We run archaeological surveys in mountain lakes and lend equipment to small museums and dive clubs. We need a small tethered underwater vehicle (ROV) that carries cameras, with a design we can publish for others to build.

1. Depth: 100 m, in fresh water from 4 to 20 °C. It must also be usable in the sea after re-ballasting at the shore.
2. Duty: 4 hours per charge, mostly slow survey at about 0.5 m/s with a light on. There is no power at the sites.
3. Movement: ahead, astern, up and down, and turning on the spot.
4. Views: live video ahead for the pilot, and an oblique view of the bottom for survey pictures. It must also be able to look straight up and straight down along steep walls.
5. If power fails, it must rise by itself, even from full depth in cold water.
6. One stop on the vehicle, worked by hand at the surface, must cut all propulsion. A broken stop lead must do the same.
7. Size: it must fit a case 600 x 400 x 250 mm inside.
8. Mass: no more than 8.5 kg ready to dive, so that one person can carry it to the water.
9. Hauling: 150 N by hand or tether, straight up or sideways when snagged.
10. Payload: 0.3 kg of extra lamps or small sensors, each with its own float.
11. Field service: batteries are changed at the lakeside without opening the electronics. The electronics must be reachable on a table with hand tools.
12. Volume: 30 a year, from a small instrument workshop. There is no money for moulds, and one fitter assembles each vehicle.
13. Cost: a middle-priced product. Anything the workshop doesn't make must be available to any builder from stock.

The designer's answer:

**What the lake asks**

At 100 m the pressure is 1000 x 9.81 x 100 = 0.98 MPa, so I size for 1 MPa. At 0.5 m/s, with about 0.03 m² of frontal area and a drag coefficient near 1, drag is 0.5 x 1000 x 0.25 x 0.03 = 3.8 N. That is little. The hard demands are four hours of energy, buoyancy that stays positive in the cold, and looking up and down from a body that fits the case.

I budget 45 W: lamp 15, computer 3, two cameras 2, tether modem 2, and the rest for propulsion. Two 11.1 V, 10.5 Ah lithium packs hold 233 Wh, or 5.2 hours at that load, which leaves something for cold cells. Each pack measures 45 x 56 x 145 mm.

**One tube or three**

One tube is simplest. The electronics housing already ends 328 mm behind the bezel's front screws. Two packs end to end add 290 and make 618, over the case before any tail thruster is fitted. Side by side, the packs don't pass a 101.6 mm bore. So I use three tubes: electronics and cameras in a 114.3 mm tube, and one pack in each of two 88.9 mm tubes above it.

The batteries go on top because a filled battery housing displaces 1.52 litres and weighs about 1.36 kg. It floats, so it belongs high. Each can also be opened without touching the electronics.

An aluminium main tube with a 3 mm wall would weigh about 830 g, against 750 g for acrylic with a 6.35 mm wall, and it would hide a leak. I take cast acrylic. Its seal seats are bored 0.8 mm a side, which cleans up the casting's scatter and leaves 5.55 mm of wall. There the hoop stress at the bore is 2 x 57.15² / (57.15² - 51.6²) = 10.8 MPa. With a modulus of 3 GPa, the short-tube formula puts buckling near 2.4 MPa.

The flanges are turned 6061 with two radial O-rings and a face O-ring each. The viewport is 12 mm cast acrylic over an 86 mm opening: 1.27 x (43/12)² = 16 MPa. The rear cap is the tightest piece. A plain 6 mm plate would see 1.25 x (43/6)² = 64 MPa, but the central port's seal seat leaves 4.5 mm, and a hole doubles the stress. That gives roughly 228 MPa at the hole's edge, against a yield of about 275. The ported battery caps see nearly as much.

**Looking up with fixed cameras**

A tilting camera needs a motor and a dome, and the housing behind it would still block part of the view. I fix both cameras behind one flat viewport, the pilot's on the axis and the survey camera above it, tilted 30 degrees down. To look up or down, the whole vehicle pitches.

That settles the thrusters. Two at the nose, 244 mm apart, drive and turn. One upright at the tail, 429 mm aft of the bezel's screws, pitches the body. A pair of vertical thrusters amidships would hold depth more cleanly, but it means a fourth unit, another 0.25 kg and 11.5 A, and it wouldn't stand the vehicle on end.

All three are the same bought unit, a T100 rated at 2.36 kgf (23 N) and 130 W, direct drive, with no gearbox. At 540 rpm per volt the motor gives 0.0177 N m per ampere, so its rated 0.2 N m takes 11.3 A, or about 11.5 with idling losses, and the 0.3 N m peak about 17 A. The 30 A speed controllers cover both.

- **Nose pair:** 46 N for a drag of about 4. Turning on the spot gives at most 2 x 23 x 0.122 = 5.6 N m.
- **Tail:** the centre of mass should lie about 12 mm under the centre of buoyancy, so the greatest righting moment is 7.5 x 9.81 x 0.012 = 0.9 N m. The tail has a lever of about 0.22 m and needs 4 N of its 23 to overcome that.
- **Bearings:** going ahead, 23 N on the rear bush's 51 mm² face is 0.45 MPa. At 4200 rpm it rubs at about 1.4 m/s, and 0.64 MPa m/s is too much for dry acetal. Water cools it, but its wear has to be tested.
- **Structure:** the tail fork's two arms, each 8 x 28 mm, see 23 x 92 / (2 x 8 x 28² / 6) = 1 MPa.

**A frame without moulds**

At 30 a year a mould never pays. I print the frames in PA12 powder, so one nose frame carries the lamp rib, the thruster plinths, the battery ears and a keel skid. Screws that come out in service run in metal threads. Plates are laser-cut and finished on the mill, and round parts are turned. Penetrators, lamp, computer, modem, controllers and relief valves are bought.

The relief valves open at 0.2 bar. Up to then, inner pressure pushes the main housing apart with 0.02 x 8365 mm² = 167 N. I don't leave that to seal friction. A tongue on the bezel locks the hull to the nose frame, and an 8 mm stainless keel rod ties the nose frame to the tail frame.

**Just light enough**

The rod also carries the ballast: ten stainless weights, 35 mm in diameter and 15 long, each 95 g in water. At 35 mm they clear the nose frame and the floor by 0.5 mm each. They slide and lock with one set screw, so trimming opens no seal. In the sea 7.6 litres gain 7.6 x 0.025 = 0.19 kg of lift, which two more weights cancel.

Cold and pressure shrink the tubes, so the spare buoyancy falls with depth. I estimate 60 g in the tank and about 30 g at 100 m. Each vehicle is trimmed individually, slightly nose-heavy, so that it lies nearly level while the tail thruster holds it down.

**Power, cables and the stop**

Each pack has a 30 A fuse and an ideal diode, so neither can charge the other. The power board's switches stay on only while current flows through the stop knob, so an open switch or a broken lead turns them off. Clamp diodes take the rotors' braking energy.

Cables enter through potted M10 penetrators. Keepers on the tail frame bite 0.8 mm into the nose thruster and lamp jackets, and ties hold the other two potted cables to the main cap, so a tug doesn't reach the main cap's resin. At the batteries, resin alone would take every tug, and a leak there lets water in on a lithium pack. So each battery lid carries a printed bar with a lug beside each cable port, where a tie holds the jacket 8 mm behind the penetrator. The bar is 8 x 10 mm between screws 71.4 mm apart, and a 150 N tug bends it to 150 x 22.7 x 48.7 / 71.4 / (8 x 10² / 6) = 17 MPa. The cable lies 14 mm from the bar's middle, so the tug also twists it; that stress has to be worked out, and the grip of ties and keepers on the jackets tested. The tether plugs in, and a cable grip hitched round the handle's rear leg (not in the parts list) takes its pull. Every lead from the rear cap ends in a keyed plug at the tray.

**Building and opening it**

The fitter builds from the rear cap: flange, cap, tail frame with its thruster, keel rod, nose frame, then the tray. The hull slides on from ahead, followed by cables, saddles with the handle, batteries and nose thrusters.

To reach the electronics, he takes out the vent plug and two tongue screws, pries the tube off the rear flange and draws it forward about 300 mm. The tray stays wired. For a battery, its vent plug and one stay screw come out, and the lid draws 85 mm aft.

**Check against the brief**

1. Depth 100 m: to be tested. The rear cap's central port has the least margin. Sea ballast: met, with 110 mm free for two 15 mm weights on the rod, which is drawn out to add them.
2. Four hours: 5.2 h by the budget, to be tested in cold water. A second 15 W lamp at full brightness would cut that to 233 / 60 = 3.9 h, so for four hours both must be dimmed. At full thrust on all three motors (36 A) it is about 35 minutes.
3. Movement: ahead, astern and turning are driven directly. For up and down, the tail thruster pitches the body and the nose pair drives it. Seen from ahead, the batteries behind the nose propellers overlap their circles by about 7 mm, so the thrust lost there is to be tested.
4. Views: the pilot's is met, with the lens 20 mm behind a clear 98 mm opening. Behind a flat pane the survey camera's 30 degrees become 22 in water, so how much bottom it shows is to be tested. Standing on end is to be tested.
5. Rising without power: to be tested. The margin is tens of grams, without the tether's weight in water, so the tether must be neutral or float.
6. Stop: to be tested on the bench.
7. Size: met, 478 x 341 x 216 mm in a case of 600 x 400 x 250.
8. Mass: met, 7.2 kg, or about 7.5 with cables and board parts and 7.7 with the sea weights, against 8.5.
9. Hauling: to be tested. A sideways pull 17 mm up a handle leg puts 150 x 17/5 = 510 N into one M3 bolt, and about 35 MPa under its head in nylon. A lift reaches the hull through the battery housings and their end screws, since no strap runs under it.
10. Payload: mounting met. Each saddle has two M3 inserts in its top, since plain blind holes 5.5 deep would hold no screw. In air, 0.3 kg puts only 0.3 x 9.81 = 2.9 N on them. Wiring missed: the main cap has no free port, so an extra lamp or wired sensor must share one. The lamp's cable needs a branch with a wet-mate plug; its cores and fuse have to be worked out. That cable carries no data, so a sensor on it must store its own readings.
11. Service: electronics met, with a vent plug and two screws to undo and a blade to pry. Batteries: the lid reaches 81 mm into its tube and draws 85, but must then swing aside on its cables to let the 145 mm pack out, which is to be tried.
12. Tooling: met, no moulds. Volume: not shown; the workshop's and the one fitter's hours for 30 a year have to be worked out.
13. Cost: not costed; parts and hours must be priced before release. Stock supply: missed for the T100, which its maker has discontinued. The other bought parts are stock types. A stocked thruster, such as the T200, must take the T100's place; fit, current and trim have to be worked out again.

Three more weaknesses stay open. Depth and pitch share one thruster, so strong vertical thrust tilts the vehicle. In a full-power turn the propellers' reactions add to 0.4 N m and heel it about 26 degrees. On one pack, full power exceeds the 30 A fuse. The control program must limit thrust in all three cases, and those limits aren't set yet.

**Not ready for other builders**

The model that follows still lacks two changes: at the lamp's cable and the thrusters. Both hold up its release, because the brief asks for what they bring.

design.py (build123d, millimetres) builds the pieces and their assembly, and ends with product, the parts list, where each made piece names the folder of its shop programs. Its other words: bodies: what moves as one, the first standing still; joins: how the copies of a body hold; joints: a tree, each at 0 in the pose drawn; cables: drawn only; order: each copy with the way it comes from, and how far; show: about six seconds of the product at work; yearly: how many are made in a year; spec: the ratings, loads, sizes and flows of such a product; drives: what moves each axis; tools: tool points with their payload; balances: it walks, flies, swims or balances. Part 1 of 4:

FILE: design.py
"""A three-thruster underwater survey vehicle.

x points to port, y aft and z up. Names that end in _Y are stations aft of the bezel screws;
heights are taken from the main tube's axis, and angles round it from upright toward port.
"""
import math

from build123d import *


# ---- Screws and seals
M3, M3_CLEAR, M3_CBORE, M3_TAP_DRILL = 3, 3.4, 6.2, 2.5
M3_NUT_AF, M3_NUT_L, NUT_POCKET_AF = 5.5, 2.4, 5.8
INSERT_D, INSERT_L, INSERT_HOLE = 4, 4, 5.5
WASHERS = {3: (3.2, 7, 0.5), 8: (8.4, 16, 1.6)}  # ISO 7089: bore, outside, thickness
RADIAL_CORD, RADIAL_GROOVE_W, RADIAL_GROOVE_DEPTH = 3.5, 4.8, 2.8
RADIAL_GROOVES = (9, 16)  # from the flange's outer face
GLUE_GAP = 0.15
FACE_CORD, FACE_GROOVE_W, FACE_GROOVE_DEPTH = 2.5, 3.4, 1.9
EDGE = 0.3

# ---- Pressure housings: 4 inch and 3 inch series, rated to 100 m
LIP_T, FLANGE_L, SPIGOT_PLAY, SPIGOT_LEAD = 6, 24, 0.2, (0.6, 1.2)
SEAT_L, SEAT_LEAD, SEAT_RUN_OUT = 20, (0.8, 2), 2  # the seats are bored 0.8 a side into the cast tube, which cleans up its scatter
PRY_W, PRY_DEPTH, PRY_R, PRY_CORNER = 14, 2, 53, 3
CAP_SCREWS = 6
POST_THREAD, POST_DRILL, FLAT_CORNER = 7, 9, 6
MAIN = dict(od=114.3, bore=101.6, seat=103.2, length=292.5, screw_r=54, flange_bore=86, reliefs=(), flats=None,
            radial_ring=97, face_ring=95, post_r=45.6, posts=(45, 135, 225, 315), pry_slots=(90, 270))
BATTERY = dict(od=88.9, bore=76.2, seat=77.8, length=222.5, screw_r=41.25, flange_bore=58, reliefs=((67, 13),), flats=60,
               radial_ring=71, face_ring=70, post_r=32.7, posts=(0, 180), pry_slots=())
BEZEL_Y, BEZEL_T, VIEWPORT_T, REAR_CAP_T = 2, 5.5, 12, 6
VIEWPORT_RIM, PANE_D, PANE_FILLET = 10, 96.6, 0.5  # cast sheet strays by 1.6, so the rim is milled to size: the screws stop 1.5 short of the tube
VIEWPORT_Y = BEZEL_Y + BEZEL_T
FRONT_FLANGE_Y = VIEWPORT_Y + VIEWPORT_RIM
REAR_FLANGE_Y = FRONT_FLANGE_Y + 2 * LIP_T + MAIN["length"]
TAIL_Y = REAR_FLANGE_Y + REAR_CAP_T
BATTERY_R, BATTERY_ANGLE, BATTERY_Y = 116, 53.3, 136.5
BATTERY_CAP_T, TAB_R, TAB_W = 5, 47, 22
BATTERY_FRONT_Y = BATTERY_Y + BATTERY_CAP_T
BATTERY_REAR_Y = BATTERY_FRONT_Y + 2 * LIP_T + BATTERY["length"]
BATTERY_END_Y = BATTERY_REAR_Y + BATTERY_CAP_T

# ---- Cable ports: M10 x 1.5 penetrators
M10, PORT_D, PORT_SEAL_D, PORT_SEAL_DEPTH, PORT_CORD = 10, 10.2, 15.5, 1.5, 2
BOLT_HEAD_D, BOLT_HEAD_L, BOLT_L, BOLT_PLAIN, BOLT_CHAMFER = 18, 10, 20, 3, 1
CUP_L, POTTING_PLAY, INNER_CUP = 8, 0.5, (6.5, 6)
# The cables' PUR jackets and their bundles of cores; the penetrator's cup, and how deep the jacket is seated in it
THRUSTER_LEAD = dict(jacket=6, cores=4.8, cup=11, seat=12)
LAMP_LEAD = dict(jacket=4.5, cores=3, cup=11, seat=12)
SUPPLY_LEAD = dict(jacket=7.5, cores=6, cup=12, seat=9)
NUT_AF, NUT_L = 16, 8
VENT_M, VENT_BORE, VENT_THREAD, VENT_CORD, VENT_SEAL_D, VENT_SEAL_DEPTH = 6, 5, 12, 1.5, 10, 1.15
VENT_HEAD_D, VENT_HEAD_L, VENT_L, VENT_PLAIN, VENT_LEAD = 14, 6, 10, 2, (6.5, 2.8)
KNOB_STEM, KNOB_L = 6, 12  # the stop knob stands clear of its neighbours, above the fork
REAR_PORT_R = 32
REAR_PORTS = {"switch": 0, "tether": 50, "port": 90, "vent": 135, "tail": 180,
              "feed": -135, "starboard": -90, "lamp": -50, "depth": None}
TETHER_D, TETHER_L, TETHER_PIN, TETHER_PIN_R, TETHER_PIN_ANGLES = 15, 6, (2.2, 8), 3.5, (0, 90, 200)
ELBOW_D, ELBOW_L, ELBOW_NECK, ELBOW_RISE = 18, 16, (12, 8), 30
BATTERY_PORT_R, BATTERY_PORT_ANGLE, BATTERY_VENT_R = 17, 50, 15
BAR_XS, BAR_T, LID_TIE_Z = (21, 29), 10, 18  # the bar passes beside the penetrators' heads, and its lugs reach over them

# ---- Battery packs and their spacers
PACK_L, PACK_W, PACK_T, PACK_R, PACK_OFFSET = 145, 56, 45, 4, -3.5
SPACER_R, SPACER_T, SPACER_RIM, PACK_PLAY = 37.1, 4, 3, 0.5
FINGER_L, FINGER_T, FINGER_W, FINGER_TIP = 29, 2.4, 12, 1.2
RAMP_L, RAMP_RISE = 21, 12  # 30 degrees at most, from wherever a pack can lie in the bore
SKIRT_L, SKIRT_T, SKIRT_ANGLE = 20, 1.4, 120
PACK_FOAM = (40, 50, 5)  # squeezed by 30%, it takes up the tolerance of the pack's length
PLUG_T, PLUG_W, PLUG_L, PLUG_AT, PLUG_PITCH, SUPPLY_CORE_D = 8, 16, 24, (24, 14.5), 7.2, 3  # XT60
DIODE, DIODE_X, DIODE_TERMINALS = (32, 24, 7), -9, (10, 5)
STANDOFF_L = 30
FRONT_SPACER_Y = BATTERY_FRONT_Y + FLANGE_L
REAR_SPACER_Y = BATTERY_REAR_Y - FLANGE_L - STANDOFF_L

# ---- Nose frame
NOSE_R, NOSE_BORE, BEZEL_BORE, NOSE_END_Y, HULL_LEAD = 62, 115.1, 98, 154, 1
# The bezel parts from the frame where its round ends, and is locked to it by a tongue underneath
TONGUE_W, TONGUE_L, TONGUE_PLAY, TONGUE_SCREW_Y, TONGUE_SCREW_ANGLE = 22, 14, 0.4, 16.5, 5
BRIDGE_R, BRIDGE_W, BRIDGE_YS, BRIDGE_SEAT = 66, 34, (11.5, 22.5), 2
SPINE_W, SPINE_Z, SPINE_END_Y, SPINE_BLEND = 23, 63, 121, 22  # its flanks run out into the barrel at that angle
NOSE_EDGE = [(SPINE_END_Y, 60), (146, 41), (152, 30), (NOSE_END_Y, 10)]  # station and height of the rear edge
WINDOW_ANGLE = 40
FRONT_WINDOW = [(22, -26.5), (22, 23.3), (95, 23.3)]
REAR_WINDOW = {(41, -26): 0, (82, 0): 25, (102, 7.5): 60, (124, 14): 3, (128, 9): 3, (125, -8): 30, (110, -26): 8}  # corners and their radii
LOWER_WINDOW_ANGLE, ACCESS_D = 180 - WINDOW_ANGLE, 8
TIE_SLOT = (98, 7, 4)
CORNER_POCKET, CORNER_POCKET_ANGLE, CORNER_POCKET_DEPTH = [(93, 0), (104, 3), (99, -4)], 63, 2
EAR_R, EAR_T, EAR_NECK, EAR_BLEND, EAR_FOOT, EAR_LEAD = 6, 6, 10, 4, 2.5, 1.2
EAR_AT = BATTERY_R - BATTERY["screw_r"]
UNDER_BATTERY = BATTERY_R - BATTERY["od"] / 2 - 0.55

# ---- Lamp
LAMP_Y, LAMP_Z, LAMP_D, LAMP_RING_D, LAMP_L, LAMP_LENS_D = 6, 80, 29, 32, 54, 26
LAMP_SCREW_YS = (27, 38)
LAMP_RIB_W, LAMP_RIB_YS, LAMP_RIB_ROUND = 19, (23, 44), 3
LAMP_REAR_D, LAMP_SEAM, LAMP_COLLAR_BORE, LAMP_NOTCHES = 33, (10.5, 0.8, 0.7), 22, (20, 140, 260)

# ---- Thruster pads
PAD_X, PAD_T, PAD_CROWN = 64, 5, 9
PAD_Y, PAD_HALF_L, PAD_HALF_W, PAD_TIP_R = 86, 66, 17.5, 10
PAD_SCREWS = [(32, 0), (42, 7.7), (42, -7.7), (131.5, 7.5), (131.5, -7.5), (145, 0)]
PAD_SEAT = 2

# ---- Saddles, cradles, straps, handle
SADDLE_YS, CLAMP_T = (180, 274), 10
SADDLE_R, SADDLE_TOP, SADDLE_DROP, SADDLE_FLAT, SADDLE_SPARE_X = 64, 67, 3, (16, 18.4), 12
FOOT_ANGLE, FOOT_R, FOOT_HALF, FOOT_SEAT = 34, 73.5, 4.5, 70
SLOT_ANGLE, SLOT_W, SLOT_H = 23.5, 13, 7
STRAP_R, LUG_AT, LUG_H, CLAMP_GAP, LUG_SEAT = 48.5, 49.5, 8, 1, 6.5
CRADLE_FLANK = [(108, 51), (99, 45.9), (88.5, 40.1), (77, 36.3), (68, 36.2)]
HANDLE_ARCH = [(51.5, 8), (47.5, 17), (41, 24), (30, 30.5), (16, 35), (0, 36.5)]
HANDLE_GRIP = [(41, 6), (36.5, 13), (31, 19), (26, 21), (17.5, 17), (8.7, 21), (0, 17)]
GRIP_W, GRIP_L, GRIP_TOP = 12, 70, 28
HANDLE_SEAT, HANDLE_NUT_Z, HANDLE_SPIGOT, SPIGOT_GAP = 8, 62, (6.4, 2), 0.2
HANDLE_STEP = [(48.5, 14), (44, 24), (39, 24), (39, 14)]
HANDLE_GROOVE_AT, HANDLE_GROOVE = (21.5, 25), (13, 1.4, 0.7)
HANDLE_SPAN = SADDLE_YS[1] - SADDLE_YS[0]

# ---- Tail frame
TAIL_T, TAIL_R, TAIL_BORE, HEAD_POCKET = 9, 58.5, 92, 3.5
TAIL_SCREW_ANGLES = (43, 80, 155)
KEEPER_ANGLE, KEEPER_R, KEEPER_T, KEEPER_SEAT, KEEPER_END = 32, 65, 4.5, 2, 4.5
KEEPER_INNER, KEEPER_KNEE, KEEPER_OUTER_X = -9.5, 6, 43.5  # outboard of its knee it is level, so that a driver passes the battery
NOTCH_W, NOTCH_H, THRUSTER_BED, LAMP_BED, BED_SUNK = 11, 3.5, 2.4, -3.2, 0.5
RIDGE_R, RIDGE_PITCH = 1.3, 4.4  # two ridges bite 0.8 into the jackets
TIE_W, TIE_T, TIE_HEAD, TIE_PLAY = 3.6, 1.2, (6.4, 4.6, 6.2), 0.4
TIE_Z, FEED_TIE_X, TAIL_TIE_X, TIE_LUG = 7, -19, -7, (15, 10)
STAY_W, STAY_T = 10, 6
STAY_BOSS_D, STAY_SCREW_Y, EAR_LEG_T, EAR_TRAVEL, EAR_PLAY = 9, 372, 5, 2, 0.3
FORK_T, FORK_WEB, FORK_H, FORK_BEND = 8, 9, 28, 26

# ---- Keel: a rod that ties the nose frame to the tail frame, and carries the ballast
KEEL_Z, KEEL_D, KEEL_BORE, KEEL_PITCH = -80, 8, 8.5, 1.25
SKID_W, SKID_ROOT, SKID_L, SKID_Z, NOSE_SKID_Y = 18, 28, 14, -98, 48
KEEL_Y, KEEL_L, KEEL_THREADS, KEEL_CHAMFER = 34, 325, (16, 24), 0.8
WEIGHT_D, WEIGHT_L, WEIGHT_BORE, WEIGHT_CHAMFER, WEIGHT_SCREW = 35, 15, 8.2, 1, (5, 12)
WEIGHTS, WEIGHT_Y, WEIGHT_PITCH = 10, 63, 15.5
AXIS_Z = -SKID_Z

# ---- Thrusters: z runs with the flow from the duct's inlet, +x toward the mount
MOUNT_R, MOUNT_Z, MOUNT_CIRCLE = 49, 27, 19  # T100 mount: four M3 on a 19 circle
THRUSTER_X, THRUSTER_Y = PAD_X + PAD_CROWN + MOUNT_R, 59.5
TAIL_THRUSTER_Y, TAIL_THRUSTER_Z = 429, 17
DUCT_L, THROAT_R, DUCT_R, DUCT_EXIT_R, DUCT_LUG_R = 44, 39.2, 47.6, 45.6, 48.5
ARMS, ARM_T, ARM_SCREW_Z = 4, 5.5, 6.5
ARM_FOOT_R, ARM_FOOT_W, ARM_FOOT_Z, FOOT_PLAY = 43.5, 9, (2, 13), 0.25
HUB_R, HUB_WALL, BASE_Z, WEB_Z = 20, 2.4, (-8.5, 6), (-3, 0.5)
CONE_SCREW_R, CONE_GRIP, CONE_RECESS_D, CONE_HOLLOW_D, CONE_NOTCH = 14, 6, 7, 15, (7, 6.4)
NOSE_CONE = [(19.1, -15), (15.6, -21), (10.6, -27.3), (4.4, -32.3), (0, -34)]
REAR_HUB_Z = (28.5, 41)
TAIL_CONE = [(17, 48), (12, 56), (6, 63), (0, 68)]
BUSH_BORE, BUSH_D, BUSH_L, BUSH_FLANGE_D, BUSH_FLANGE_T = 4, 5.5, 4, 9.5, 0.75
TUBE_D, TUBE_SHOULDER_D, TUBE_END_Z = 8.46, 10.5, 18
STATOR_D, STATOR_BORE, STATOR_Z, STATOR_L, TEETH = 24, 8.5, 7, 10, 9
ROTOR_D, ROTOR_BORE, ROTOR_Z, ROTOR_L, MAGNETS, AIR_GAP = 32, 29.6, 6.5, 17, 12, 0.3
ROTOR_BASE_Z, ROTOR_BASE_L, ROTOR_BOSS_D, ROTOR_BOSS_L, ROTOR_RIM, ROTOR_SPIGOT_D = 18.8, 6.2, 9, 1.7, 1.5, 29.64
SHAFT_D, SHAFT_PRESS_D, SHAFT_Z, SHAFT_FLAT, SHAFT_FLAT_L = 3.92, 4.03, -10, 1.6, 5.5
COLLAR_D, COLLAR_L, END_PLAY, SET_SCREW_ANGLE = 8, 5, 0.25, 45
PROPELLER_R, BLADES, BLADE_SWEEP, BLADE_PITCH, BLADE_Z = 38, 3, 88, 42, 19.5
PROPELLER_WALL, PROPELLER_SCREW_R = 2.5, 8.5
CORE_D, LEAD_SLOT_R, JACKET_R, FLUSH_D, FLUSH_R = 2.2, 9.6, 17, 4, 10.5
BLADE_PHASES = (100, -40, 0)
ROTOR_END_Z = ROTOR_BASE_Z + ROTOR_BASE_L
COLLAR_Z = WEB_Z[0] - BUSH_FLANGE_T - END_PLAY - COLLAR_L

# ---- Electronics, on a tray that comes out with the rear flange
PCB_T, PCB_CORNER = 1.6, 3
CARRIER_Y, BULKHEAD_T, BULKHEAD_R, BULKHEAD_BORE = 44, 4, 49.8, 78
TRAY_Y = CARRIER_Y + BULKHEAD_T
TRAY_END_Y = REAR_FLANGE_Y - FLANGE_L - STANDOFF_L
DECK_Z, DECK_T, DECK_W = -8, 3, 94
HANG_Z = DECK_Z - 4
CARRIER_SCREWS = [(-42, -5), (42, -5)]
CAMERA_SIDE, CAMERA_HOLES, CAMERA_BOSS = 32, 28, 6
SURVEY_SIDE, SURVEY_HOLES, SURVEY_Y, SURVEY_Z, SURVEY_TILT, SURVEY_WINDOW = 25, 21, 36.5, 28.5, 30, (14, 16)
COMPUTER_Y, COMPUTER_W, COMPUTER_L, HAT_L, HAT_HOLES, HAT_RISE = 183, 56, 85, 65, (49, 58), 11  # Raspberry Pi HAT standard
HAT_Y, HAT_Z = COMPUTER_Y - HAT_L / 2, PCB_T + HAT_RISE
POWER_Y, POWER_W, POWER_L, POWER_HOLES = 228, 76, 66, (68, 58)
INLET_X, CHANNEL_XS, OUTLET_XS, OUTLET_Y = -19, (2, -26, -12), (4.4, -29, -12.3), -14.5
STOP_SOCKET, STOP_PINS, LAMP_SOCKET, LINK_SOCKET, MODEM_SOCKET = (22.6, 27), 7.5, (29, 10), (-10.25, -27.5), (-24.75, -27.5)
PULSE_XS, PULSE_Y, DEPTH_SOCKET, HAT_LINK_SOCKET = (13, -13, 0), 27, (12, 18), (-14, 18)
LINK_WAYS = ("+5V", "+5V", "GND", "GND", "SENSE", "DIM")
MODEM_Y, MODEM_W, MODEM_L, MODEM_HOLES = 127, 45, 64, (38, 56)
ESC_Y, ESC_W, ESC_L, ESC_T, ESC_PITCH, ESC_CLAMP_X, ESC_CLAMP_T = 214, 17, 32, 7, 22, 37, 5
ESC_FOAM, ESC_FOAM_GAP = (60, 10, 3), 2
ESC_XS = (ESC_PITCH, -ESC_PITCH, 0)
DECK_SLOTS = [(0, 68, 76, 20), (0, 189.5, 76, 11)]
# The lid's leads plug into the tray's rear bulkhead: MR60 for the motors, and for the others Micro-Fit with 2, 3, 4 and 6 poles, so that none fits another's socket
MOTOR_PLUG, MOTOR_PLUG_PITCH, MOTOR_PLUG_Z, POLE_PITCH, SIGNAL_PLUG_L = (20.6, 32, 8.3), 24, -15, 3, 25
MOTOR_PLUG_Y, SIGNAL_PLUG_Y = TRAY_END_Y + 4, TRAY_END_Y + 4.5
SIGNAL_PLUGS = {"switch": (19, 25, 2, 1), "lamp": (3, 25, 3, 1), "depth": (-13, 25, 2, 2), "tether": (-14, -28, 3, 2)}  # x, z, poles in a row, rows
PLUG_BARS = [(72, 19, 31), (66, -34, -20), (84, -21, DECK_Z)]  # width, from and to what height

UP = (Align.CENTER, Align.CENTER, Align.MIN)
DOWN = (Align.CENTER, Align.CENTER, Align.MAX)
AFT, AHEAD = (0, 1, 0), (0, -1, 0)
SIDES = (1, -1)


def polar(r, angle):
    return r * math.cos(math.radians(angle)), r * math.sin(math.radians(angle))


def around(angle, r, y=0, aside=0):
    """A point r from the main axis and aside from that radius, at station y."""
    c, s = polar(1, angle)
    return Vector(r * s + aside * c, y, r * c - aside * s)


def seat(at, way):
    """The place of a screw: its head's seat, with z out of the work."""
    return Plane(origin=at, z_dir=way).location


def station(y, angle=0, r=0, way=1):
    """A frame on a tube's axis: z aft (or ahead), x outward along the angle."""
    return Plane(origin=around(angle, r, y), x_dir=around(angle, 1), z_dir=(0, way, 0)).location


def sunk(places, depth):
    return [place * Pos(0, 0, -depth) for place in places]


def ring_of(r, angles, z=0):
    return [Pos(*polar(r, angle), z) for angle in angles]


def corners(size, y=0, z=0):
    return [Pos(a * size[0] / 2, y + b * size[1] / 2, z) for a in SIDES for b in SIDES]


def drill(places, d, depth):
    with Locations(*places):
        Cylinder(d / 2, depth, align=DOWN, mode=Mode.SUBTRACT)


def bosses(places, d, height):
    with Locations(*places):
        Cylinder(d / 2, height, align=DOWN)


def counterbore(places, through, above):
    """Holes for M3 cap screws whose heads seat at the places."""
    drill(places, M3_CLEAR, through)
    drill(sunk(places, -above), M3_CBORE, above)


def outline(points, plane=Plane.XZ):
    with BuildSketch(plane) as sketch:
        Polygon(*points, align=None)
    return sketch.sketch


def mirrored(half):
    """Points of a half outline, followed by their mirror images in its first axis."""
    return [*half, *((u, -v) for u, v in reversed(half) if v)]


def cap_holes(tube, z=0):
    return ring_of(tube["screw_r"], range(0, 360, 360 // CAP_SCREWS), z)


def rear_port(name, z=REAR_CAP_T):
    return Pos(0, 0, z) if REAR_PORTS[name] is None else Pos(*polar(REAR_PORT_R, REAR_PORTS[name]), z)


# ---- Screw patterns, each in the coordinates of the piece that it is drilled in
BATTERY_PORTS = ring_of(BATTERY_PORT_R, (-BATTERY_PORT_ANGLE, BATTERY_PORT_ANGLE), BATTERY_CAP_T)
BATTERY_VENT = Pos(-BATTERY_VENT_R, 0, BATTERY_CAP_T)
BAR_HOLES = cap_holes(BATTERY, EAR_T)[1::4]
LID_TIES = [Pos(port.position.X + SUPPLY_LEAD["jacket"] / 2, port.position.Y, LID_TIE_Z) * Rot(0, 0, -90) for port in BATTERY_PORTS]
SPACER_SCREWS = ring_of(BATTERY["post_r"], BATTERY["posts"], SPACER_T)
LAMP_SCREWS = [seat((0, y, NOSE_BORE / 2 + 0.6), (0, 0, -1)) for y in LAMP_SCREW_YS]
PAD_PLACES = [Pos(PAD_X, PAD_Y, 0), Rot(0, 180, 0) * Pos(PAD_X, PAD_Y, 0)]
PAD_HOLES = [seat((0, y - PAD_Y, z), (1, 0, 0)) for y, z in PAD_SCREWS]
MOUNT_HOLES = [seat((MOUNT_R, y, MOUNT_Z + z), (1, 0, 0)) for y, z in (polar(MOUNT_CIRCLE / 2, a) for a in range(0, 360, 90))]
MOUNT_GRIP = 6
FOOT_HOLES = [seat((*polar(SADDLE_R, s * FOOT_ANGLE), 0), (*polar(1, s * FOOT_ANGLE), 0)) for s in SIDES]
SPARE_HOLES = [Pos(s * SADDLE_SPARE_X, 0, SADDLE_TOP) for s in SIDES]  # for accessories
LUG_HOLES = [Pos(0, s * LUG_AT, 0) * Rot(0, 90, 0) for s in SIDES]
LUG_INSERTS = [place * Pos(0, 0, 0.5 - LUG_H) * Rot(180, 0, 0) for place in LUG_HOLES]
TAIL_HOLES = ring_of(MAIN["screw_r"], [s * a for s in SIDES for a in TAIL_SCREW_ANGLES], REAR_CAP_T)
STAY_R = UNDER_BATTERY - STAY_BOSS_D / 2
STAY_HOLES = [seat(around(s * BATTERY_ANGLE, STAY_R, STAY_SCREW_Y, s * STAY_W / 2), around(s * BATTERY_ANGLE, 0, aside=s)) for s in SIDES]
WEIGHT_HOLE = seat((-WEIGHT_D / 2, 0, WEIGHT_L / 2), (-1, 0, 0))
KEEPER_SLOPE = Rot(0, KEEPER_ANGLE, 0) * Pos(0, 0, KEEPER_R)
KNEE = around(KEEPER_ANGLE, KEEPER_R, 0, KEEPER_KNEE)
KEEPER_HOLES = [KEEPER_SLOPE * Pos(KEEPER_INNER, 0), Pos(KEEPER_OUTER_X, 0, KNEE.Z)]
KEEPER_PLACES = [Pos(0, TAIL_T / 2, 0) * Rot(0, 0, turn) for turn in (0, 180)]
FORK_INNER_Y = TAIL_THRUSTER_Y - MOUNT_R - FORK_WEB
TIES = [(Pos(FEED_TIE_X, FORK_INNER_Y, TIE_Z), SUPPLY_LEAD), (Pos(TAIL_TIE_X, FORK_INNER_Y, TIE_Z), THRUSTER_LEAD)]
TONGUE_HOLES = [seat(around(a, NOSE_R, TONGUE_SCREW_Y), around(a, 1)) for a in (180 - TONGUE_SCREW_ANGLE, 180 + TONGUE_SCREW_ANGLE)]
ARM_HOLES = [Rot(0, 0, a) * seat((ARM_FOOT_R, 0, ARM_SCREW_Z), (1, 0, 0)) for a in range(0, 360, 360 // ARMS)]
NOSE_CONE_HOLES = [seat((0, s * CONE_SCREW_R, BASE_Z[0]), (0, 0, -1)) for s in SIDES]
TAIL_CONE_HOLES = [Pos(0, s * CONE_SCREW_R, REAR_HUB_Z[1]) for s in SIDES]
PROPELLER_HOLES = ring_of(PROPELLER_SCREW_R, (0, 180), ROTOR_END_Z)
FLUSH_HOLES = ring_of(FLUSH_R, (60, 120, 240, 300), ROTOR_END_Z)  # water runs through the motor and cools it
TRAY_HOLES = [seat(around(a, MAIN["post_r"], TRAY_END_Y - BULKHEAD_T), AHEAD) for a in MAIN["posts"]]
CARRIER_HOLES = [seat((x, TRAY_Y, z), AHEAD) for x, z in CARRIER_SCREWS]
CAMERA_PLACE = station(CARRIER_Y - CAMERA_BOSS, way=-1)
SURVEY_PLACE = Pos(0, SURVEY_Y, SURVEY_Z) * Rot(90 + SURVEY_TILT, 0, 0)
CAMERA_SCREWS, SURVEY_SCREWS = corners((CAMERA_HOLES, CAMERA_HOLES)), [Pos(s * SURVEY_HOLES / 2, -SURVEY_HOLES / 2) for s in SIDES]
HAT_POSTS = corners(HAT_HOLES, HAT_Y)
POWER_POSTS = corners(POWER_HOLES, POWER_Y)
MODEM_PLACE = Pos(0, MODEM_Y, HANG_Z) * Rot(0, 180, 0)
MODEM_POSTS = [MODEM_PLACE * place for place in corners(MODEM_HOLES)]
ESC_CLAMP_PLACE = Pos(0, ESC_Y, DECK_Z - ESC_T - ESC_FOAM_GAP) * Rot(0, 180, 0)
ESC_CLAMP_HOLES = [Pos(s * ESC_CLAMP_X, 0, 0) for s in SIDES]
MOTOR_PLUG_PLACES = [Pos(k * MOTOR_PLUG_PITCH, MOTOR_PLUG_Y, MOTOR_PLUG_Z) for k in (1, -1, 0)]
SIGNAL_PLUG_PLACES = {name: Pos(x, SIGNAL_PLUG_Y, z) for name, (x, z, _, _) in SIGNAL_PLUGS.items()}
SIGNAL_PLUG_SIZES = {name: (POLE_PITCH * poles + 1, SIGNAL_PLUG_L, POLE_PITCH * rows + 1.5) for name, (_, _, poles, rows) in SIGNAL_PLUGS.items()}

# ---- Where the assemblies stand, from the main axis
THRUSTERS = [
    Plane((THRUSTER_X, THRUSTER_Y, 0), x_dir=(-1, 0, 0), z_dir=AFT).location,
    Plane((-THRUSTER_X, THRUSTER_Y, 0), x_dir=(1, 0, 0), z_dir=AFT).location,
    Plane((0, TAIL_THRUSTER_Y, TAIL_THRUSTER_Z), x_dir=AHEAD, z_dir=(0, 0, -1)).location,
]


def pod(side, y, way=1):
    """A frame on a battery tube's axis."""
    return station(y, side * BATTERY_ANGLE, BATTERY_R, way)


# ================================================================ Pressure housings
def tube_of(tube):
    outer, bore, land, length = tube["od"] / 2, tube["bore"] / 2, tube["seat"] / 2, tube["length"]
    end = [(bore, SEAT_L + SEAT_RUN_OUT), (land, SEAT_L), (land, SEAT_LEAD[1]), (land + SEAT_LEAD[0], 0), (outer - EDGE, 0), (outer, EDGE)]
    with BuildPart() as part:
        revolve(outline([*end, *((r, length - z) for r, z in reversed(end))]), Axis.Z)
    return part.part


def make_main_tube():
    return tube_of(MAIN)


def make_battery_tube():
    return tube_of(BATTERY)


def face_groove_r(tube):
    return (tube["face_ring"] + FACE_CORD) / 2


def flange_of(tube):
    """The cap seats on z = 0; the spigot carries two radial seals, which go in with a film of silicone grease."""
    outer, bore, spigot = tube["od"] / 2, tube["flange_bore"] / 2, (tube["seat"] - SPIGOT_PLAY) / 2
    root = tube["seat"] / 2 - RADIAL_GROOVE_DEPTH
    grooves = [p for z in RADIAL_GROOVES for p in ((spigot, z), (root, z), (root, z + RADIAL_GROOVE_W), (spigot, z + RADIAL_GROOVE_W))]
    steps = [p for d, depth in tube["reliefs"] for p in ((bore, depth), (d / 2, depth))]  # saves weight high up
    mouth = steps[-1][0] if steps else bore
    with BuildPart() as flange:
        revolve(outline([*steps, (mouth, EDGE), (mouth + EDGE, 0), (outer - EDGE, 0), (outer, EDGE), (outer, LIP_T), (spigot, LIP_T), *grooves,
                         (spigot, FLANGE_L - SPIGOT_LEAD[1]), (spigot - SPIGOT_LEAD[0], FLANGE_L), (bore + EDGE, FLANGE_L), (bore, FLANGE_L - EDGE)]), Axis.Z)
        if tube["flats"]:  # the relief runs right through, but for two flats that carry the posts
            with BuildSketch() as opening:
                Circle(mouth)
                Rectangle(tube["flats"], tube["od"], mode=Mode.INTERSECT)
                fillet(opening.vertices(), FLAT_CORNER)
            extrude(amount=FLANGE_L, mode=Mode.SUBTRACT)
        with BuildSketch():
            Circle(face_groove_r(tube) + FACE_GROOVE_W / 2)
            Circle(face_groove_r(tube) - FACE_GROOVE_W / 2, mode=Mode.SUBTRACT)
        extrude(amount=FACE_GROOVE_DEPTH, mode=Mode.SUBTRACT)
        drill(cap_holes(tube, LIP_T), M3, LIP_T)
        posts = ring_of(tube["post_r"], tube["posts"], FLANGE_L)
        drill(posts, M3, POST_THREAD)
        drill(posts, M3_TAP_DRILL, POST_DRILL)
        for angle in tube["pry_slots"]:  # a blade goes in between the lip and the tube's end
            with BuildSketch(Plane.XY.offset(LIP_T).rotated((0, 0, angle))):
                with Locations((PRY_R, 0)):
                    RectangleRounded(PRY_W, PRY_W, PRY_CORNER, align=(Align.MIN, Align.CENTER))
            extrude(amount=-PRY_DEPTH, mode=Mode.SUBTRACT)
    return flange.part


def make_main_flange():
    return flange_of(MAIN)


def make_battery_flange():
    return flange_of(BATTERY)


def make_viewport():
    """It seals on z = 0. The pane keeps both cast faces, and stands in the bezel's bore."""
    with BuildPart() as viewport:
        Cylinder(MAIN["od"] / 2, VIEWPORT_RIM, align=UP)
        Cylinder(PANE_D / 2, VIEWPORT_T, align=UP)
        fillet(viewport.edges().filter_by(GeomType.CIRCLE).group_by(Axis.Z)[1].sort_by(SortBy.RADIUS)[0], PANE_FILLET)
        drill(cap_holes(MAIN, VIEWPORT_RIM), M3_CLEAR, VIEWPORT_RIM)
    return viewport.part


def cut_ports(places, depth):
    drill(places, PORT_D, depth)
    drill(places, PORT_SEAL_D, PORT_SEAL_DEPTH)


def make_rear_cap():
    with BuildPart() as cap:
        Cylinder(MAIN["od"] / 2, REAR_CAP_T, align=UP)
        drill(cap_holes(MAIN, REAR_CAP_T), M3_CLEAR, REAR_CAP_T)
        drill(TAIL_HOLES, M3, REAR_CAP_T)
        cut_ports([rear_port(name) for name in REAR_PORTS], REAR_CAP_T)
    return cap.part


def battery_cap_outline():
    """A disc with two tabs to pull it out by."""
    with BuildSketch() as sketch:
        Circle(TAB_R)
        Rectangle(TAB_W, 3 * TAB_R, mode=Mode.INTERSECT)
        Circle(BATTERY["od"] / 2)
        tips = [v for v in sketch.vertices() if abs(abs(v.X) - TAB_W / 2) < 0.01]
        fillet([v for v in tips if math.hypot(v.X, v.Y) > TAB_R - 0.1], 1.5)
        fillet([v for v in sketch.vertices() if abs(abs(v.X) - TAB_W / 2) < 0.01 and math.hypot(v.X, v.Y) < BATTERY["od"] / 2 + 0.1], 1.6)
    return sketch.sketch


def make_battery_front_cap():
    with BuildPart() as cap:
        extrude(battery_cap_outline(), BATTERY_CAP_T)
        drill(cap_holes(BATTERY, BATTERY_CAP_T), M3_CLEAR, BATTERY_CAP_T)
    return cap.part


def make_battery_rear_cap():
    with BuildPart() as cap:
        add(make_battery_front_cap())
        cut_ports([*BATTERY_PORTS, BATTERY_VENT], BATTERY_CAP_T)
    return cap.part


def bolt_profile(d, length, head_d, head_l, c):
    """From the tip to the top of the knurled head, which bears on z = 0."""
    shank, head = d / 2, head_d / 2
    return [(shank - c, -length), (shank, c - length), (shank, 0), (head - EDGE, 0), (head, EDGE), (head, head_l - c), (head - c, head_l)]


PORT_BOLT = (M10, BOLT_L, BOLT_HEAD_D, BOLT_HEAD_L, BOLT_CHAMFER)
VENT_SCREW = (VENT_M, VENT_L, VENT_HEAD_D, VENT_HEAD_L, 0.7)


def bolt_of(sizes):
    profile = bolt_profile(*sizes)
    with BuildPart() as bolt:
        revolve(outline([(0, profile[0][1]), *profile, (0, profile[-1][1])]), Axis.Z)
    return bolt.part


def make_blank_plug():
    return bolt_of(PORT_BOLT)


def make_vent_plug():
    """The relief valve's cartridge, which lifts at 0.2 bar. It is taken out to close the housing, and to draw the test vacuum."""
    with BuildPart() as plug:
        add(bolt_of(VENT_SCREW))
        drill(ring_of(VENT_HEAD_D / 4, range(0, 360, 90), VENT_HEAD_L), 2, 2)  # outlets; the poppet under them is left out
    return plug.part


def make_vent_bolt():
    with BuildPart() as bolt:
        add(make_blank_plug())
        top = [Pos(0, 0, BOLT_HEAD_L)]
        drill(top, VENT_BORE, BOLT_HEAD_L + BOLT_L)
        drill(top, VENT_M, VENT_THREAD)
        drill(top, *VENT_LEAD)
        drill(top, VENT_SEAL_D, VENT_SEAL_DEPTH)
    return bolt.part


def potting_room(lead):
    """Radius and height, from the head to the tip: the cup, the jacket's seat, the bore, and a second cup round the cores."""
    steps = [(lead["cup"], BOLT_HEAD_L - CUP_L), (lead["jacket"] + POTTING_PLAY, BOLT_HEAD_L - lead["seat"]),
             (lead["cores"] + POTTING_PLAY, INNER_CUP[1] - BOLT_L), (INNER_CUP[0], -BOLT_L)]
    tops = [BOLT_HEAD_L, *(z for _, z in steps)]
    return list(dict.fromkeys((d / 2, z) for (d, bottom), top in zip(steps, tops) for z in (top, bottom)))


def make_penetrator(lead):
    with BuildPart() as bolt:
        add(make_blank_plug())
        revolve(outline([(0, BOLT_HEAD_L), *potting_room(lead), (0, -BOLT_L)]), Axis.Z, mode=Mode.SUBTRACT)
    return bolt.part


def make_port_nut():
    with BuildPart() as nut:
        with BuildSketch():
            RegularPolygon(NUT_AF / 2, 6, major_radius=False)
        extrude(amount=NUT_L)
        flat, far = NUT_AF / 2, NUT_AF / 2 + 2
        revolve(outline([(M10 / 2, 0), (flat, 0), (far, 2), (far, NUT_L - 2), (flat, NUT_L), (M10 / 2, NUT_L)]), Axis.Z, mode=Mode.INTERSECT)
    return nut.part


def make_potting(lead):
    """Polyurethane bonds to the jacket, which is sanded and degreased, and flexes with it. The cable fills its middle."""
    jacket, cores, end = lead["jacket"] / 2, lead["cores"] / 2, BOLT_HEAD_L - lead["seat"] + POTTING_PLAY
    with BuildPart() as resin:
        room = [(r - 0.02, z) for r, z in potting_room(lead)]
        revolve(outline([*room, (cores, -BOLT_L), (cores, end), (jacket, end), (jacket, BOLT_HEAD_L)]), Axis.Z)
    return resin.part


def spacer_of(skirt):
    """An open ring with a cross, and four pairs of ribs whose ramps lead one end of a pack in from the bore."""
    with BuildPart() as spacer:
        with BuildSketch():
            Circle(SPACER_R)
            Circle(SPACER_R - SPACER_RIM, mode=Mode.SUBTRACT)
            Rectangle(3 * SPACER_R, FINGER_W)
            with Locations((PACK_OFFSET, 0)):
                Rectangle(FINGER_W, 3 * SPACER_R)
                RectangleRounded(*(PACK_FOAM[:2] if skirt else (PACK_T / 2, PACK_W / 2)), 3)
            if not skirt:
                with Locations(*[(PLUG_AT[0], s * PLUG_AT[1]) for s in SIDES]):
                    Rectangle(PLUG_T + 2 * SPACER_RIM, PLUG_W + 2 * SPACER_RIM)
                    Rectangle(PLUG_T + 2 * GLUE_GAP, PLUG_W + 2 * GLUE_GAP, mode=Mode.SUBTRACT)
        extrude(amount=SPACER_T)
        top = SPACER_T + FINGER_L
        for angle, half in ((0, PACK_T / 2), (90, PACK_W / 2), (180, PACK_T / 2), (270, PACK_W / 2)):
            along, across = polar(PACK_OFFSET, -angle)
            face, bore = half + PACK_PLAY, math.sqrt(SPACER_R ** 2 - (abs(across) + FINGER_W / 2) ** 2) - along
            rib = [(face, 0), (face, top - RAMP_L), (min(face + RAMP_RISE, bore - FINGER_TIP), top), (2 * SPACER_R, top), (2 * SPACER_R, 0)]
            for s in SIDES:
                plane = Plane.XZ.rotated((0, 0, angle)).offset(s * (FINGER_W - FINGER_T) / 2)
                extrude(outline(rib, Plane(Pos(PACK_OFFSET, 0) * plane.location)), FINGER_T / 2, both=True)
        if skirt:  # open where the pack's corners come near the bore
            wall = [(SPACER_R - SKIRT_T, 0), (SPACER_R + 1, 0), (SPACER_R + 1, SPACER_T + SKIRT_L), (SPACER_R - 0.9, SPACER_T + SKIRT_L), (SPACER_R - SKIRT_T, SKIRT_L)]
            revolve(outline(wall, Plane.XZ.rotated((0, 0, -SKIRT_ANGLE))), Axis.Z, 2 * SKIRT_ANGLE)
        revolve(outline([(0, 0), (SPACER_R - 0.6, 0), (SPACER_R, 0.6), (SPACER_R, top - 2), (SPACER_R - 0.3, top), (0, top)]), Axis.Z, mode=Mode.INTERSECT)
        drill(SPACER_SCREWS, M3_CLEAR, SPACER_T)
    return spacer.part


def make_battery_spacer():
    return spacer_of(skirt=False)


def make_battery_cup():
    return spacer_of(skirt=True)


# ================================================================ Frames
def pad_outline(x, grow, y=0):
    """The thruster pad's lens shape at x, larger all round by grow."""
    centre, rise = PAD_HALF_L - PAD_TIP_R, PAD_HALF_W - PAD_TIP_R
    du, dv = polar(PAD_TIP_R + grow, 90 - 2 * math.degrees(math.atan2(rise, centre)))
    with BuildSketch(Plane.YZ.offset(x)) as sketch:
        with BuildLine():
            for s in SIDES:
                ThreePointArc((y - s * (centre + du), s * dv), (y, s * (PAD_HALF_W + grow)), (y + s * (centre + du), s * dv))
                ThreePointArc((y + s * (centre + du), s * dv), (y + s * (PAD_HALF_L + grow), 0), (y + s * (centre + du), -s * dv))
        make_face()
    return sketch.sketch


def radial_plane(side):
    """Through the main axis and a battery's: x runs outward, y aft."""
    return Plane((0, 0, 0), x_dir=around(side * BATTERY_ANGLE, 1), z_dir=-around(side * BATTERY_ANGLE, 0, aside=1))


def ear_outline(plane):
    """A round boss on a neck that blends into the barrel."""
    with BuildSketch(plane) as sketch:
        Circle(NOSE_R - 0.1)
        Rectangle(EAR_AT, EAR_NECK, align=(Align.MIN, Align.CENTER))
        with Locations((EAR_AT, 0)):
            Circle(EAR_R)
        fillet([v for v in sketch.vertices() if abs(abs(v.Y) - EAR_NECK / 2) < 0.01], EAR_BLEND)
        Rectangle(2 * EAR_AT, 2 * (EAR_NECK + EAR_BLEND), align=(Align.MIN, Align.CENTER), mode=Mode.INTERSECT)
    return sketch.sketch


def skid_outline(y):
    """A lug under the hull for the keel rod; on deck it keeps the weights off the floor."""
    with BuildSketch(Plane(origin=(0, y, 0), x_dir=(-1, 0, 0), z_dir=AFT)) as sketch:
        root, foot = -TAIL_BORE / 2 - 1, SKID_Z + SKID_W / 2
        Polygon((-SKID_ROOT / 2, root), (-SKID_W / 2, KEEL_Z), (-SKID_W / 2, foot), (SKID_W / 2, foot), (SKID_W / 2, KEEL_Z), (SKID_ROOT / 2, root), align=None)
        with Locations((0, foot)):
            Circle(SKID_W / 2)
        with Locations((0, KEEL_Z)):
            Circle(KEEL_BORE / 2, mode=Mode.SUBTRACT)
    return sketch.sketch


def underside(inner, outer, width, y):
    """The lowest part of a ring round the main axis, at station y."""
    with BuildSketch(Plane(station(y, 180))) as sketch:
        Circle(outer)
        Circle(inner, mode=Mode.SUBTRACT)
        Rectangle(2 * outer, width, align=(Align.MIN, Align.CENTER), mode=Mode.INTERSECT)
    return sketch.sketch


def make_bezel():
    """Stays on the viewport; its tongue locks the hull in the nose frame.

    With the tongue's two screws and the vent plug out, the tube is pried off the rear flange and drawn forward.
    That bares fuses, computer, plugs and tray screws."""
    bore = BEZEL_BORE / 2
    with BuildPart() as bezel:
        with BuildSketch():
            with BuildLine():
                Polyline((NOSE_R, VIEWPORT_Y), (bore + EDGE, VIEWPORT_Y), (bore, VIEWPORT_Y - EDGE), (bore, BEZEL_Y), (NOSE_R - BEZEL_T, BEZEL_Y))
                RadiusArc((NOSE_R - BEZEL_T, BEZEL_Y), (NOSE_R, VIEWPORT_Y), -BEZEL_T)
            make_face()
        revolve(axis=Axis.Y)
        extrude(underside(NOSE_BORE / 2, NOSE_R, TONGUE_W, VIEWPORT_Y), TONGUE_L)
        chamfer(bezel.edges().group_by(Axis.Y)[-1], HULL_LEAD)
        drill([station(VIEWPORT_Y) * hole for hole in cap_holes(MAIN)], M3_CLEAR, BEZEL_T)
        drill(TONGUE_HOLES, INSERT_D, INSERT_HOLE)
    return bezel.part

def make_nose_frame():
    with BuildPart() as frame:
        with Locations(station(VIEWPORT_Y)):
            Cylinder(NOSE_R, NOSE_END_Y - VIEWPORT_Y, align=UP)
        # Flat spine, with a rib that the lamp lies in
        flank = around(SPINE_BLEND, NOSE_R - 0.2)
        spine = [(SPINE_W / 2, SPINE_Z), (flank.X, flank.Z), (-flank.X, flank.Z), (-SPINE_W / 2, SPINE_Z)]
        loft([outline([(x, z - drop) for x, z in spine], Plane.XZ.offset(-y)) for y, drop in ((VIEWPORT_Y + 2, 2.5), (VIEWPORT_Y + 12, 0), (SPINE_END_Y, 0))], ruled=True)
        with BuildSketch(Plane.XZ.offset(-LAMP_RIB_YS[0])):
            with Locations((0, SPINE_Z)):
                RectangleRounded(LAMP_RIB_W, 3 * LAMP_RIB_ROUND, LAMP_RIB_ROUND)
        extrude(amount=LAMP_RIB_YS[0] - LAMP_RIB_YS[1])
        with Locations(station(LAMP_Y, r=LAMP_Z)):
            Cylinder(LAMP_D / 2, LAMP_L, align=UP, mode=Mode.SUBTRACT)
        # Plinths that narrow from the barrel up to the thruster pads
        plinth = loft([pad_outline(x, grow, PAD_Y) for x, grow in ((54, 10), (59, 4.5), (62, 1.6), (PAD_X, 0.4))])
        mirror(plinth, about=Plane.YZ)
        # Rear edge and windows
        edge = mirrored([(NOSE_END_Y + 20, NOSE_R + 9), (SPINE_END_Y, NOSE_R + 9), *NOSE_EDGE])
        extrude(outline(edge, Plane.YZ), 2 * NOSE_R, both=True, mode=Mode.SUBTRACT)
        for angle, way in ((WINDOW_ANGLE, -1), (-WINDOW_ANGLE, 1), (LOWER_WINDOW_ANGLE, 1), (-LOWER_WINDOW_ANGLE, -1)):
            with BuildSketch(Plane(around(angle, 40), x_dir=AFT, z_dir=around(angle, 1))) as windows:
                Polygon(*[(y, way * u) for y, u in REAR_WINDOW], align=None)
                for (y, u), r in list(REAR_WINDOW.items())[1:]:
                    fillet(windows.vertices().sort_by_distance((y, way * u, 0))[0], r)
                Polygon(*[(y, way * u) for y, u in FRONT_WINDOW], align=None)
            extrude(amount=30, mode=Mode.SUBTRACT)
        for s in SIDES:
            with BuildSketch(Plane(around(s * CORNER_POCKET_ANGLE, NOSE_R - CORNER_POCKET_DEPTH), x_dir=AFT, z_dir=around(s * CORNER_POCKET_ANGLE, 1))):
                Polygon(*[(y, -s * u) for y, u in CORNER_POCKET], align=None)
            extrude(amount=8, mode=Mode.SUBTRACT)
        extrude(skid_outline(NOSE_SKID_Y), SKID_L)
        # A slot for the bezel's tongue, under a bridge
        extrude(underside(NOSE_R - 1, BRIDGE_R, BRIDGE_W, BRIDGE_YS[0]), BRIDGE_YS[1] - BRIDGE_YS[0])
        extrude(underside(NOSE_BORE / 2 - 1, NOSE_R, TONGUE_W + 2 * TONGUE_PLAY, VIEWPORT_Y), TONGUE_L + TONGUE_PLAY, mode=Mode.SUBTRACT)
        counterbore(sunk(TONGUE_HOLES, -BRIDGE_SEAT), BRIDGE_SEAT + 1, BRIDGE_R - NOSE_R)
        drill([Pos(0, y, 0) for y in LAMP_SCREW_YS], ACCESS_D, NOSE_R + 1)  # for the key of the lamp's screws
        # Ears for the battery caps
        for s in SIDES:
            extrude(ear_outline(Plane(station(BATTERY_Y - EAR_T, s * BATTERY_ANGLE))), EAR_T)
            tip = EAR_AT + EAR_R  # a lead-in for the cap
            lead = [(tip - 2 * EAR_LEAD, BATTERY_Y), (tip + EAR_LEAD, BATTERY_Y), (tip + EAR_LEAD, BATTERY_Y - 1.5 * EAR_LEAD)]
            extrude(outline(lead, radial_plane(s)), EAR_R, both=True, mode=Mode.SUBTRACT)
            web = [(NOSE_R - 3, BATTERY_Y - 1), (UNDER_BATTERY, BATTERY_Y - 1), (UNDER_BATTERY, BATTERY_Y + 2), (NOSE_R - 3, BATTERY_Y + 10)]
            extrude(outline(web, radial_plane(s)), 3, both=True)
            foot, face = NOSE_R - 0.3, BATTERY_Y - EAR_T  # a blend in front of it
            with BuildSketch(radial_plane(s)):
                with Locations((foot + EAR_FOOT, face)):
                    Rectangle(2 * EAR_FOOT, EAR_FOOT, align=(Align.MAX, Align.MAX))
                with Locations((foot + EAR_FOOT, face - EAR_FOOT)):
                    Circle(EAR_FOOT, mode=Mode.SUBTRACT)
            extrude(amount=EAR_NECK / 2, both=True)
        drill([station(BATTERY_Y, s * BATTERY_ANGLE, EAR_AT) for s in SIDES], M3_CLEAR, EAR_T)
        # The bore that the hull slides in, and holes
        bore = NOSE_BORE / 2
        revolve(outline([(0, VIEWPORT_Y), (bore + HULL_LEAD, VIEWPORT_Y), (bore, VIEWPORT_Y + HULL_LEAD), (bore, NOSE_END_Y + 5), (0, NOSE_END_Y + 5)], Plane.XY), Axis.Y, mode=Mode.SUBTRACT)
        drill([place * hole for place in PAD_PLACES for hole in PAD_HOLES], INSERT_D, INSERT_HOLE)
        with Locations(*LAMP_SCREWS):
            CounterSinkHole(M3_CLEAR / 2, 3.4, 12, 90)
        with Locations((0, TIE_SLOT[0], SPINE_Z)):
            Box(*TIE_SLOT[1:], 10, align=DOWN, mode=Mode.SUBTRACT)
    return frame.part


def make_thruster_pad():
    """Seats on x = 0; the thruster is screwed to its crown from behind."""
    middle = THRUSTER_Y + MOUNT_Z - PAD_Y
    with BuildPart() as pad:
        loft([pad_outline(x, grow) for x, grow in ((0, 0), (2.5, -0.25), (4.2, -1.1), (PAD_T, -2.4))])
        for x, half_l, half_w in ((PAD_T - 1, 33, 15), (PAD_CROWN, 22, 13.8)):
            with BuildSketch(Plane.YZ.offset(x)):
                with Locations((middle, 0)):
                    Ellipse(half_l, half_w)
        loft()
        counterbore(sunk(PAD_HOLES, -PAD_SEAT), PAD_SEAT, PAD_T)
        counterbore([PAD_PLACES[0].inverse() * THRUSTERS[0] * hole for hole in sunk(MOUNT_HOLES, -MOUNT_GRIP)], MOUNT_GRIP, PAD_CROWN)
        drill([PAD_PLACES[0].inverse() * THRUSTERS[0] * arm_screws()[0] * Pos(0, 0, PAD_CROWN)], 7, PAD_CROWN)  # the inboard duct screw comes out here
    return pad.part


def make_saddle():
    """Rests on the main tube, and carries two cradles and one end of the handle, which is bolted through it."""
    with BuildPart() as saddle:
        with BuildSketch(Plane.XZ):
            Circle(SADDLE_R)
            root, top = SADDLE_FLAT
            Polygon((-root, SADDLE_R - 4), (root, SADDLE_R - 4), (top, SADDLE_TOP), (-top, SADDLE_TOP), align=None)
            Circle(MAIN["od"] / 2, mode=Mode.SUBTRACT)
            Rectangle(MAIN["od"], SADDLE_R, align=(Align.CENTER, Align.MAX), mode=Mode.SUBTRACT)
            with Locations((0, -SADDLE_DROP)):
                Rectangle(3 * SADDLE_R, SADDLE_R, align=(Align.CENTER, Align.MAX), mode=Mode.SUBTRACT)
        extrude(amount=CLAMP_T / 2, both=True)
        with Locations(station(-CLAMP_T / 2)):  # leads the tube in from ahead
            Cone(MAIN["od"] / 2 + HULL_LEAD, MAIN["od"] / 2 - HULL_LEAD, 4 * HULL_LEAD, align=UP, mode=Mode.SUBTRACT)
        drill([station(0, s * BATTERY_ANGLE) * hole for s in SIDES for hole in FOOT_HOLES], INSERT_D, INSERT_HOLE)
        spigot = [Pos(0, 0, SADDLE_TOP + HANDLE_SPIGOT[1])]
        bosses(spigot, *HANDLE_SPIGOT)
        drill(spigot, M3_CLEAR, SADDLE_TOP)
        hex_socket(HANDLE_NUT_Z, NUT_POCKET_AF, CLAMP_T)
        drill(SPARE_HOLES, INSERT_D, INSERT_HOLE)
    return saddle.part


def lug_outline(x):
    with BuildSketch(Plane.YZ.offset(x)) as sketch:
        SlotCenterToCenter(2 * LUG_AT, CLAMP_T)
    return sketch.sketch


def make_cradle():
    """The main axis is z; the battery tube lies in it at x = BATTERY_R."""
    c, s = polar(1, FOOT_ANGLE)
    foot = lambda r, aside: (r * c - aside * s, r * s + aside * c)
    with BuildPart() as cradle:
        with BuildSketch():
            with BuildLine():
                flank = Spline((BATTERY_R - LUG_H + 1, LUG_AT), *[(u, v - 1.5 * (u > 100)) for u, v in CRADLE_FLANK[1:]], foot(FOOT_R, -FOOT_HALF))
                Polyline(flank @ 1, foot(FOOT_R, FOOT_HALF), foot(SADDLE_R - 4, FOOT_HALF), (foot(SADDLE_R - 4, FOOT_HALF)[0], 0))
                Polyline(flank @ 0, (BATTERY_R - LUG_H + 1, 0))
                mirror(about=Plane.XZ)
            make_face()
            Circle(SADDLE_R, mode=Mode.SUBTRACT)
            with PolarLocations(SADDLE_R, 2, -SLOT_ANGLE, 4 * SLOT_ANGLE):
                RectangleRounded(2 * SLOT_H, SLOT_W, 3, mode=Mode.SUBTRACT)
        extrude(amount=CLAMP_T / 2, both=True)
        extrude(lug_outline(BATTERY_R - LUG_H), LUG_H - CLAMP_GAP / 2)
        with Locations((BATTERY_R, 0)):
            Cylinder(BATTERY["od"] / 2, 2 * CLAMP_T, mode=Mode.SUBTRACT)
        counterbore(sunk(FOOT_HOLES, SADDLE_R - FOOT_SEAT), FOOT_SEAT - SADDLE_R + 1, 8)
        drill([Pos(BATTERY_R, 0) * hole for hole in LUG_HOLES], M3_CLEAR, LUG_H)
        inserts = [Pos(BATTERY_R, 0) * hole for hole in LUG_INSERTS]  # set from below, so that the screws draw them into their seats
        drill(inserts, INSERT_D, INSERT_L + 0.1)
        drill(sunk(inserts, -20), M3_CBORE, 20)
    return cradle.part


def make_strap():
    with BuildPart() as strap:
        with BuildSketch():
            Circle(STRAP_R)
            with Locations((CLAMP_GAP / 2 + 1, 0)):
                Rectangle(2 * STRAP_R, 3 * STRAP_R, align=(Align.MAX, Align.CENTER), mode=Mode.SUBTRACT)
        extrude(amount=CLAMP_T / 2, both=True)
        extrude(lug_outline(CLAMP_GAP / 2), LUG_H - CLAMP_GAP / 2)
        Cylinder(BATTERY["od"] / 2, 2 * CLAMP_T, mode=Mode.SUBTRACT)
        counterbore(sunk(LUG_HOLES, -LUG_SEAT), LUG_SEAT, 14)
    return strap.part


def make_handle():
    outer, inner = (HANDLE_SPAN + CLAMP_T) / 2, (HANDLE_SPAN - CLAMP_T) / 2
    both_ends = lambda half: [*half, *((-u, h) for u, h in reversed(half[:-1]))]
    with BuildPart() as handle:
        with BuildSketch(Plane.YZ):
            with BuildLine():
                Spline(*both_ends([(outer, 0), *HANDLE_ARCH]))
                Spline(*both_ends([(inner, 0), *HANDLE_GRIP]))
                Line((inner, 0), (outer, 0))
                Line((-inner, 0), (-outer, 0))
            make_face()
        extrude(amount=GRIP_W / 2, both=True)
        for s in SIDES:
            extrude(outline([(s * u, h) for u, h in HANDLE_STEP], Plane.YZ), GRIP_W / 2, both=True)
        # Only the finger grip keeps the full width
        slim, wide = CLAMP_T / 2, GRIP_W / 2 + 1
        section = [(slim, -1), (slim, 12), (wide, 14), (wide, GRIP_TOP - 2), (slim, GRIP_TOP), (slim, 40)]
        extrude(outline([*section, *((-x, z) for x, z in reversed(section))]), outer + 1, both=True, mode=Mode.INTERSECT)
        with Locations(*[(a * (slim + 1), b * (GRIP_L / 2 + 10), 20) for a in SIDES for b in SIDES]):
            Box(2, 20, 30, mode=Mode.SUBTRACT)
        (u, h), (length, high, deep) = HANDLE_GROOVE_AT, HANDLE_GROOVE
        with Locations(*[(a * GRIP_W / 2, b * u, h) for a in SIDES for b in SIDES]):
            Box(2 * deep, length, high, mode=Mode.SUBTRACT)
        feet = [Pos(0, s * HANDLE_SPAN / 2, 0) for s in SIDES]
        counterbore(sunk(feet, -HANDLE_SEAT), HANDLE_SEAT, 30)
        socket_d, socket_l = (size + 2 * SPIGOT_GAP for size in HANDLE_SPIGOT)
        drill(sunk(feet, -socket_l), socket_d, socket_l)
    return handle.part


def bed_r(lead):
    """How far from the main axis a cable lies under its keeper."""
    return KEEPER_R - BED_SUNK - lead["jacket"] / 2


def keeper_line(lift=0):
    """The port keeper's underside, or a line so far above it: down the ring's slope to the knee, then level."""
    inner, knee = around(KEEPER_ANGLE, KEEPER_R + lift, 0, KEEPER_INNER - KEEPER_END), KNEE + Vector(lift * math.tan(math.radians(KEEPER_ANGLE / 2)), 0, lift)
    return [(inner.X, inner.Z), (knee.X, knee.Z), (KEEPER_OUTER_X + KEEPER_END, knee.Z)]


def tie_outline(d, wall):
    """A band round a cable that lies against y = 0, and round a post behind that face."""
    with BuildSketch() as sketch:
        with Locations((0, -d / 4)):
            SlotCenterToCenter(d / 2, d + 2 * wall, rotation=90)
            SlotCenterToCenter(d / 2, d, rotation=90, mode=Mode.SUBTRACT)
    return sketch.sketch
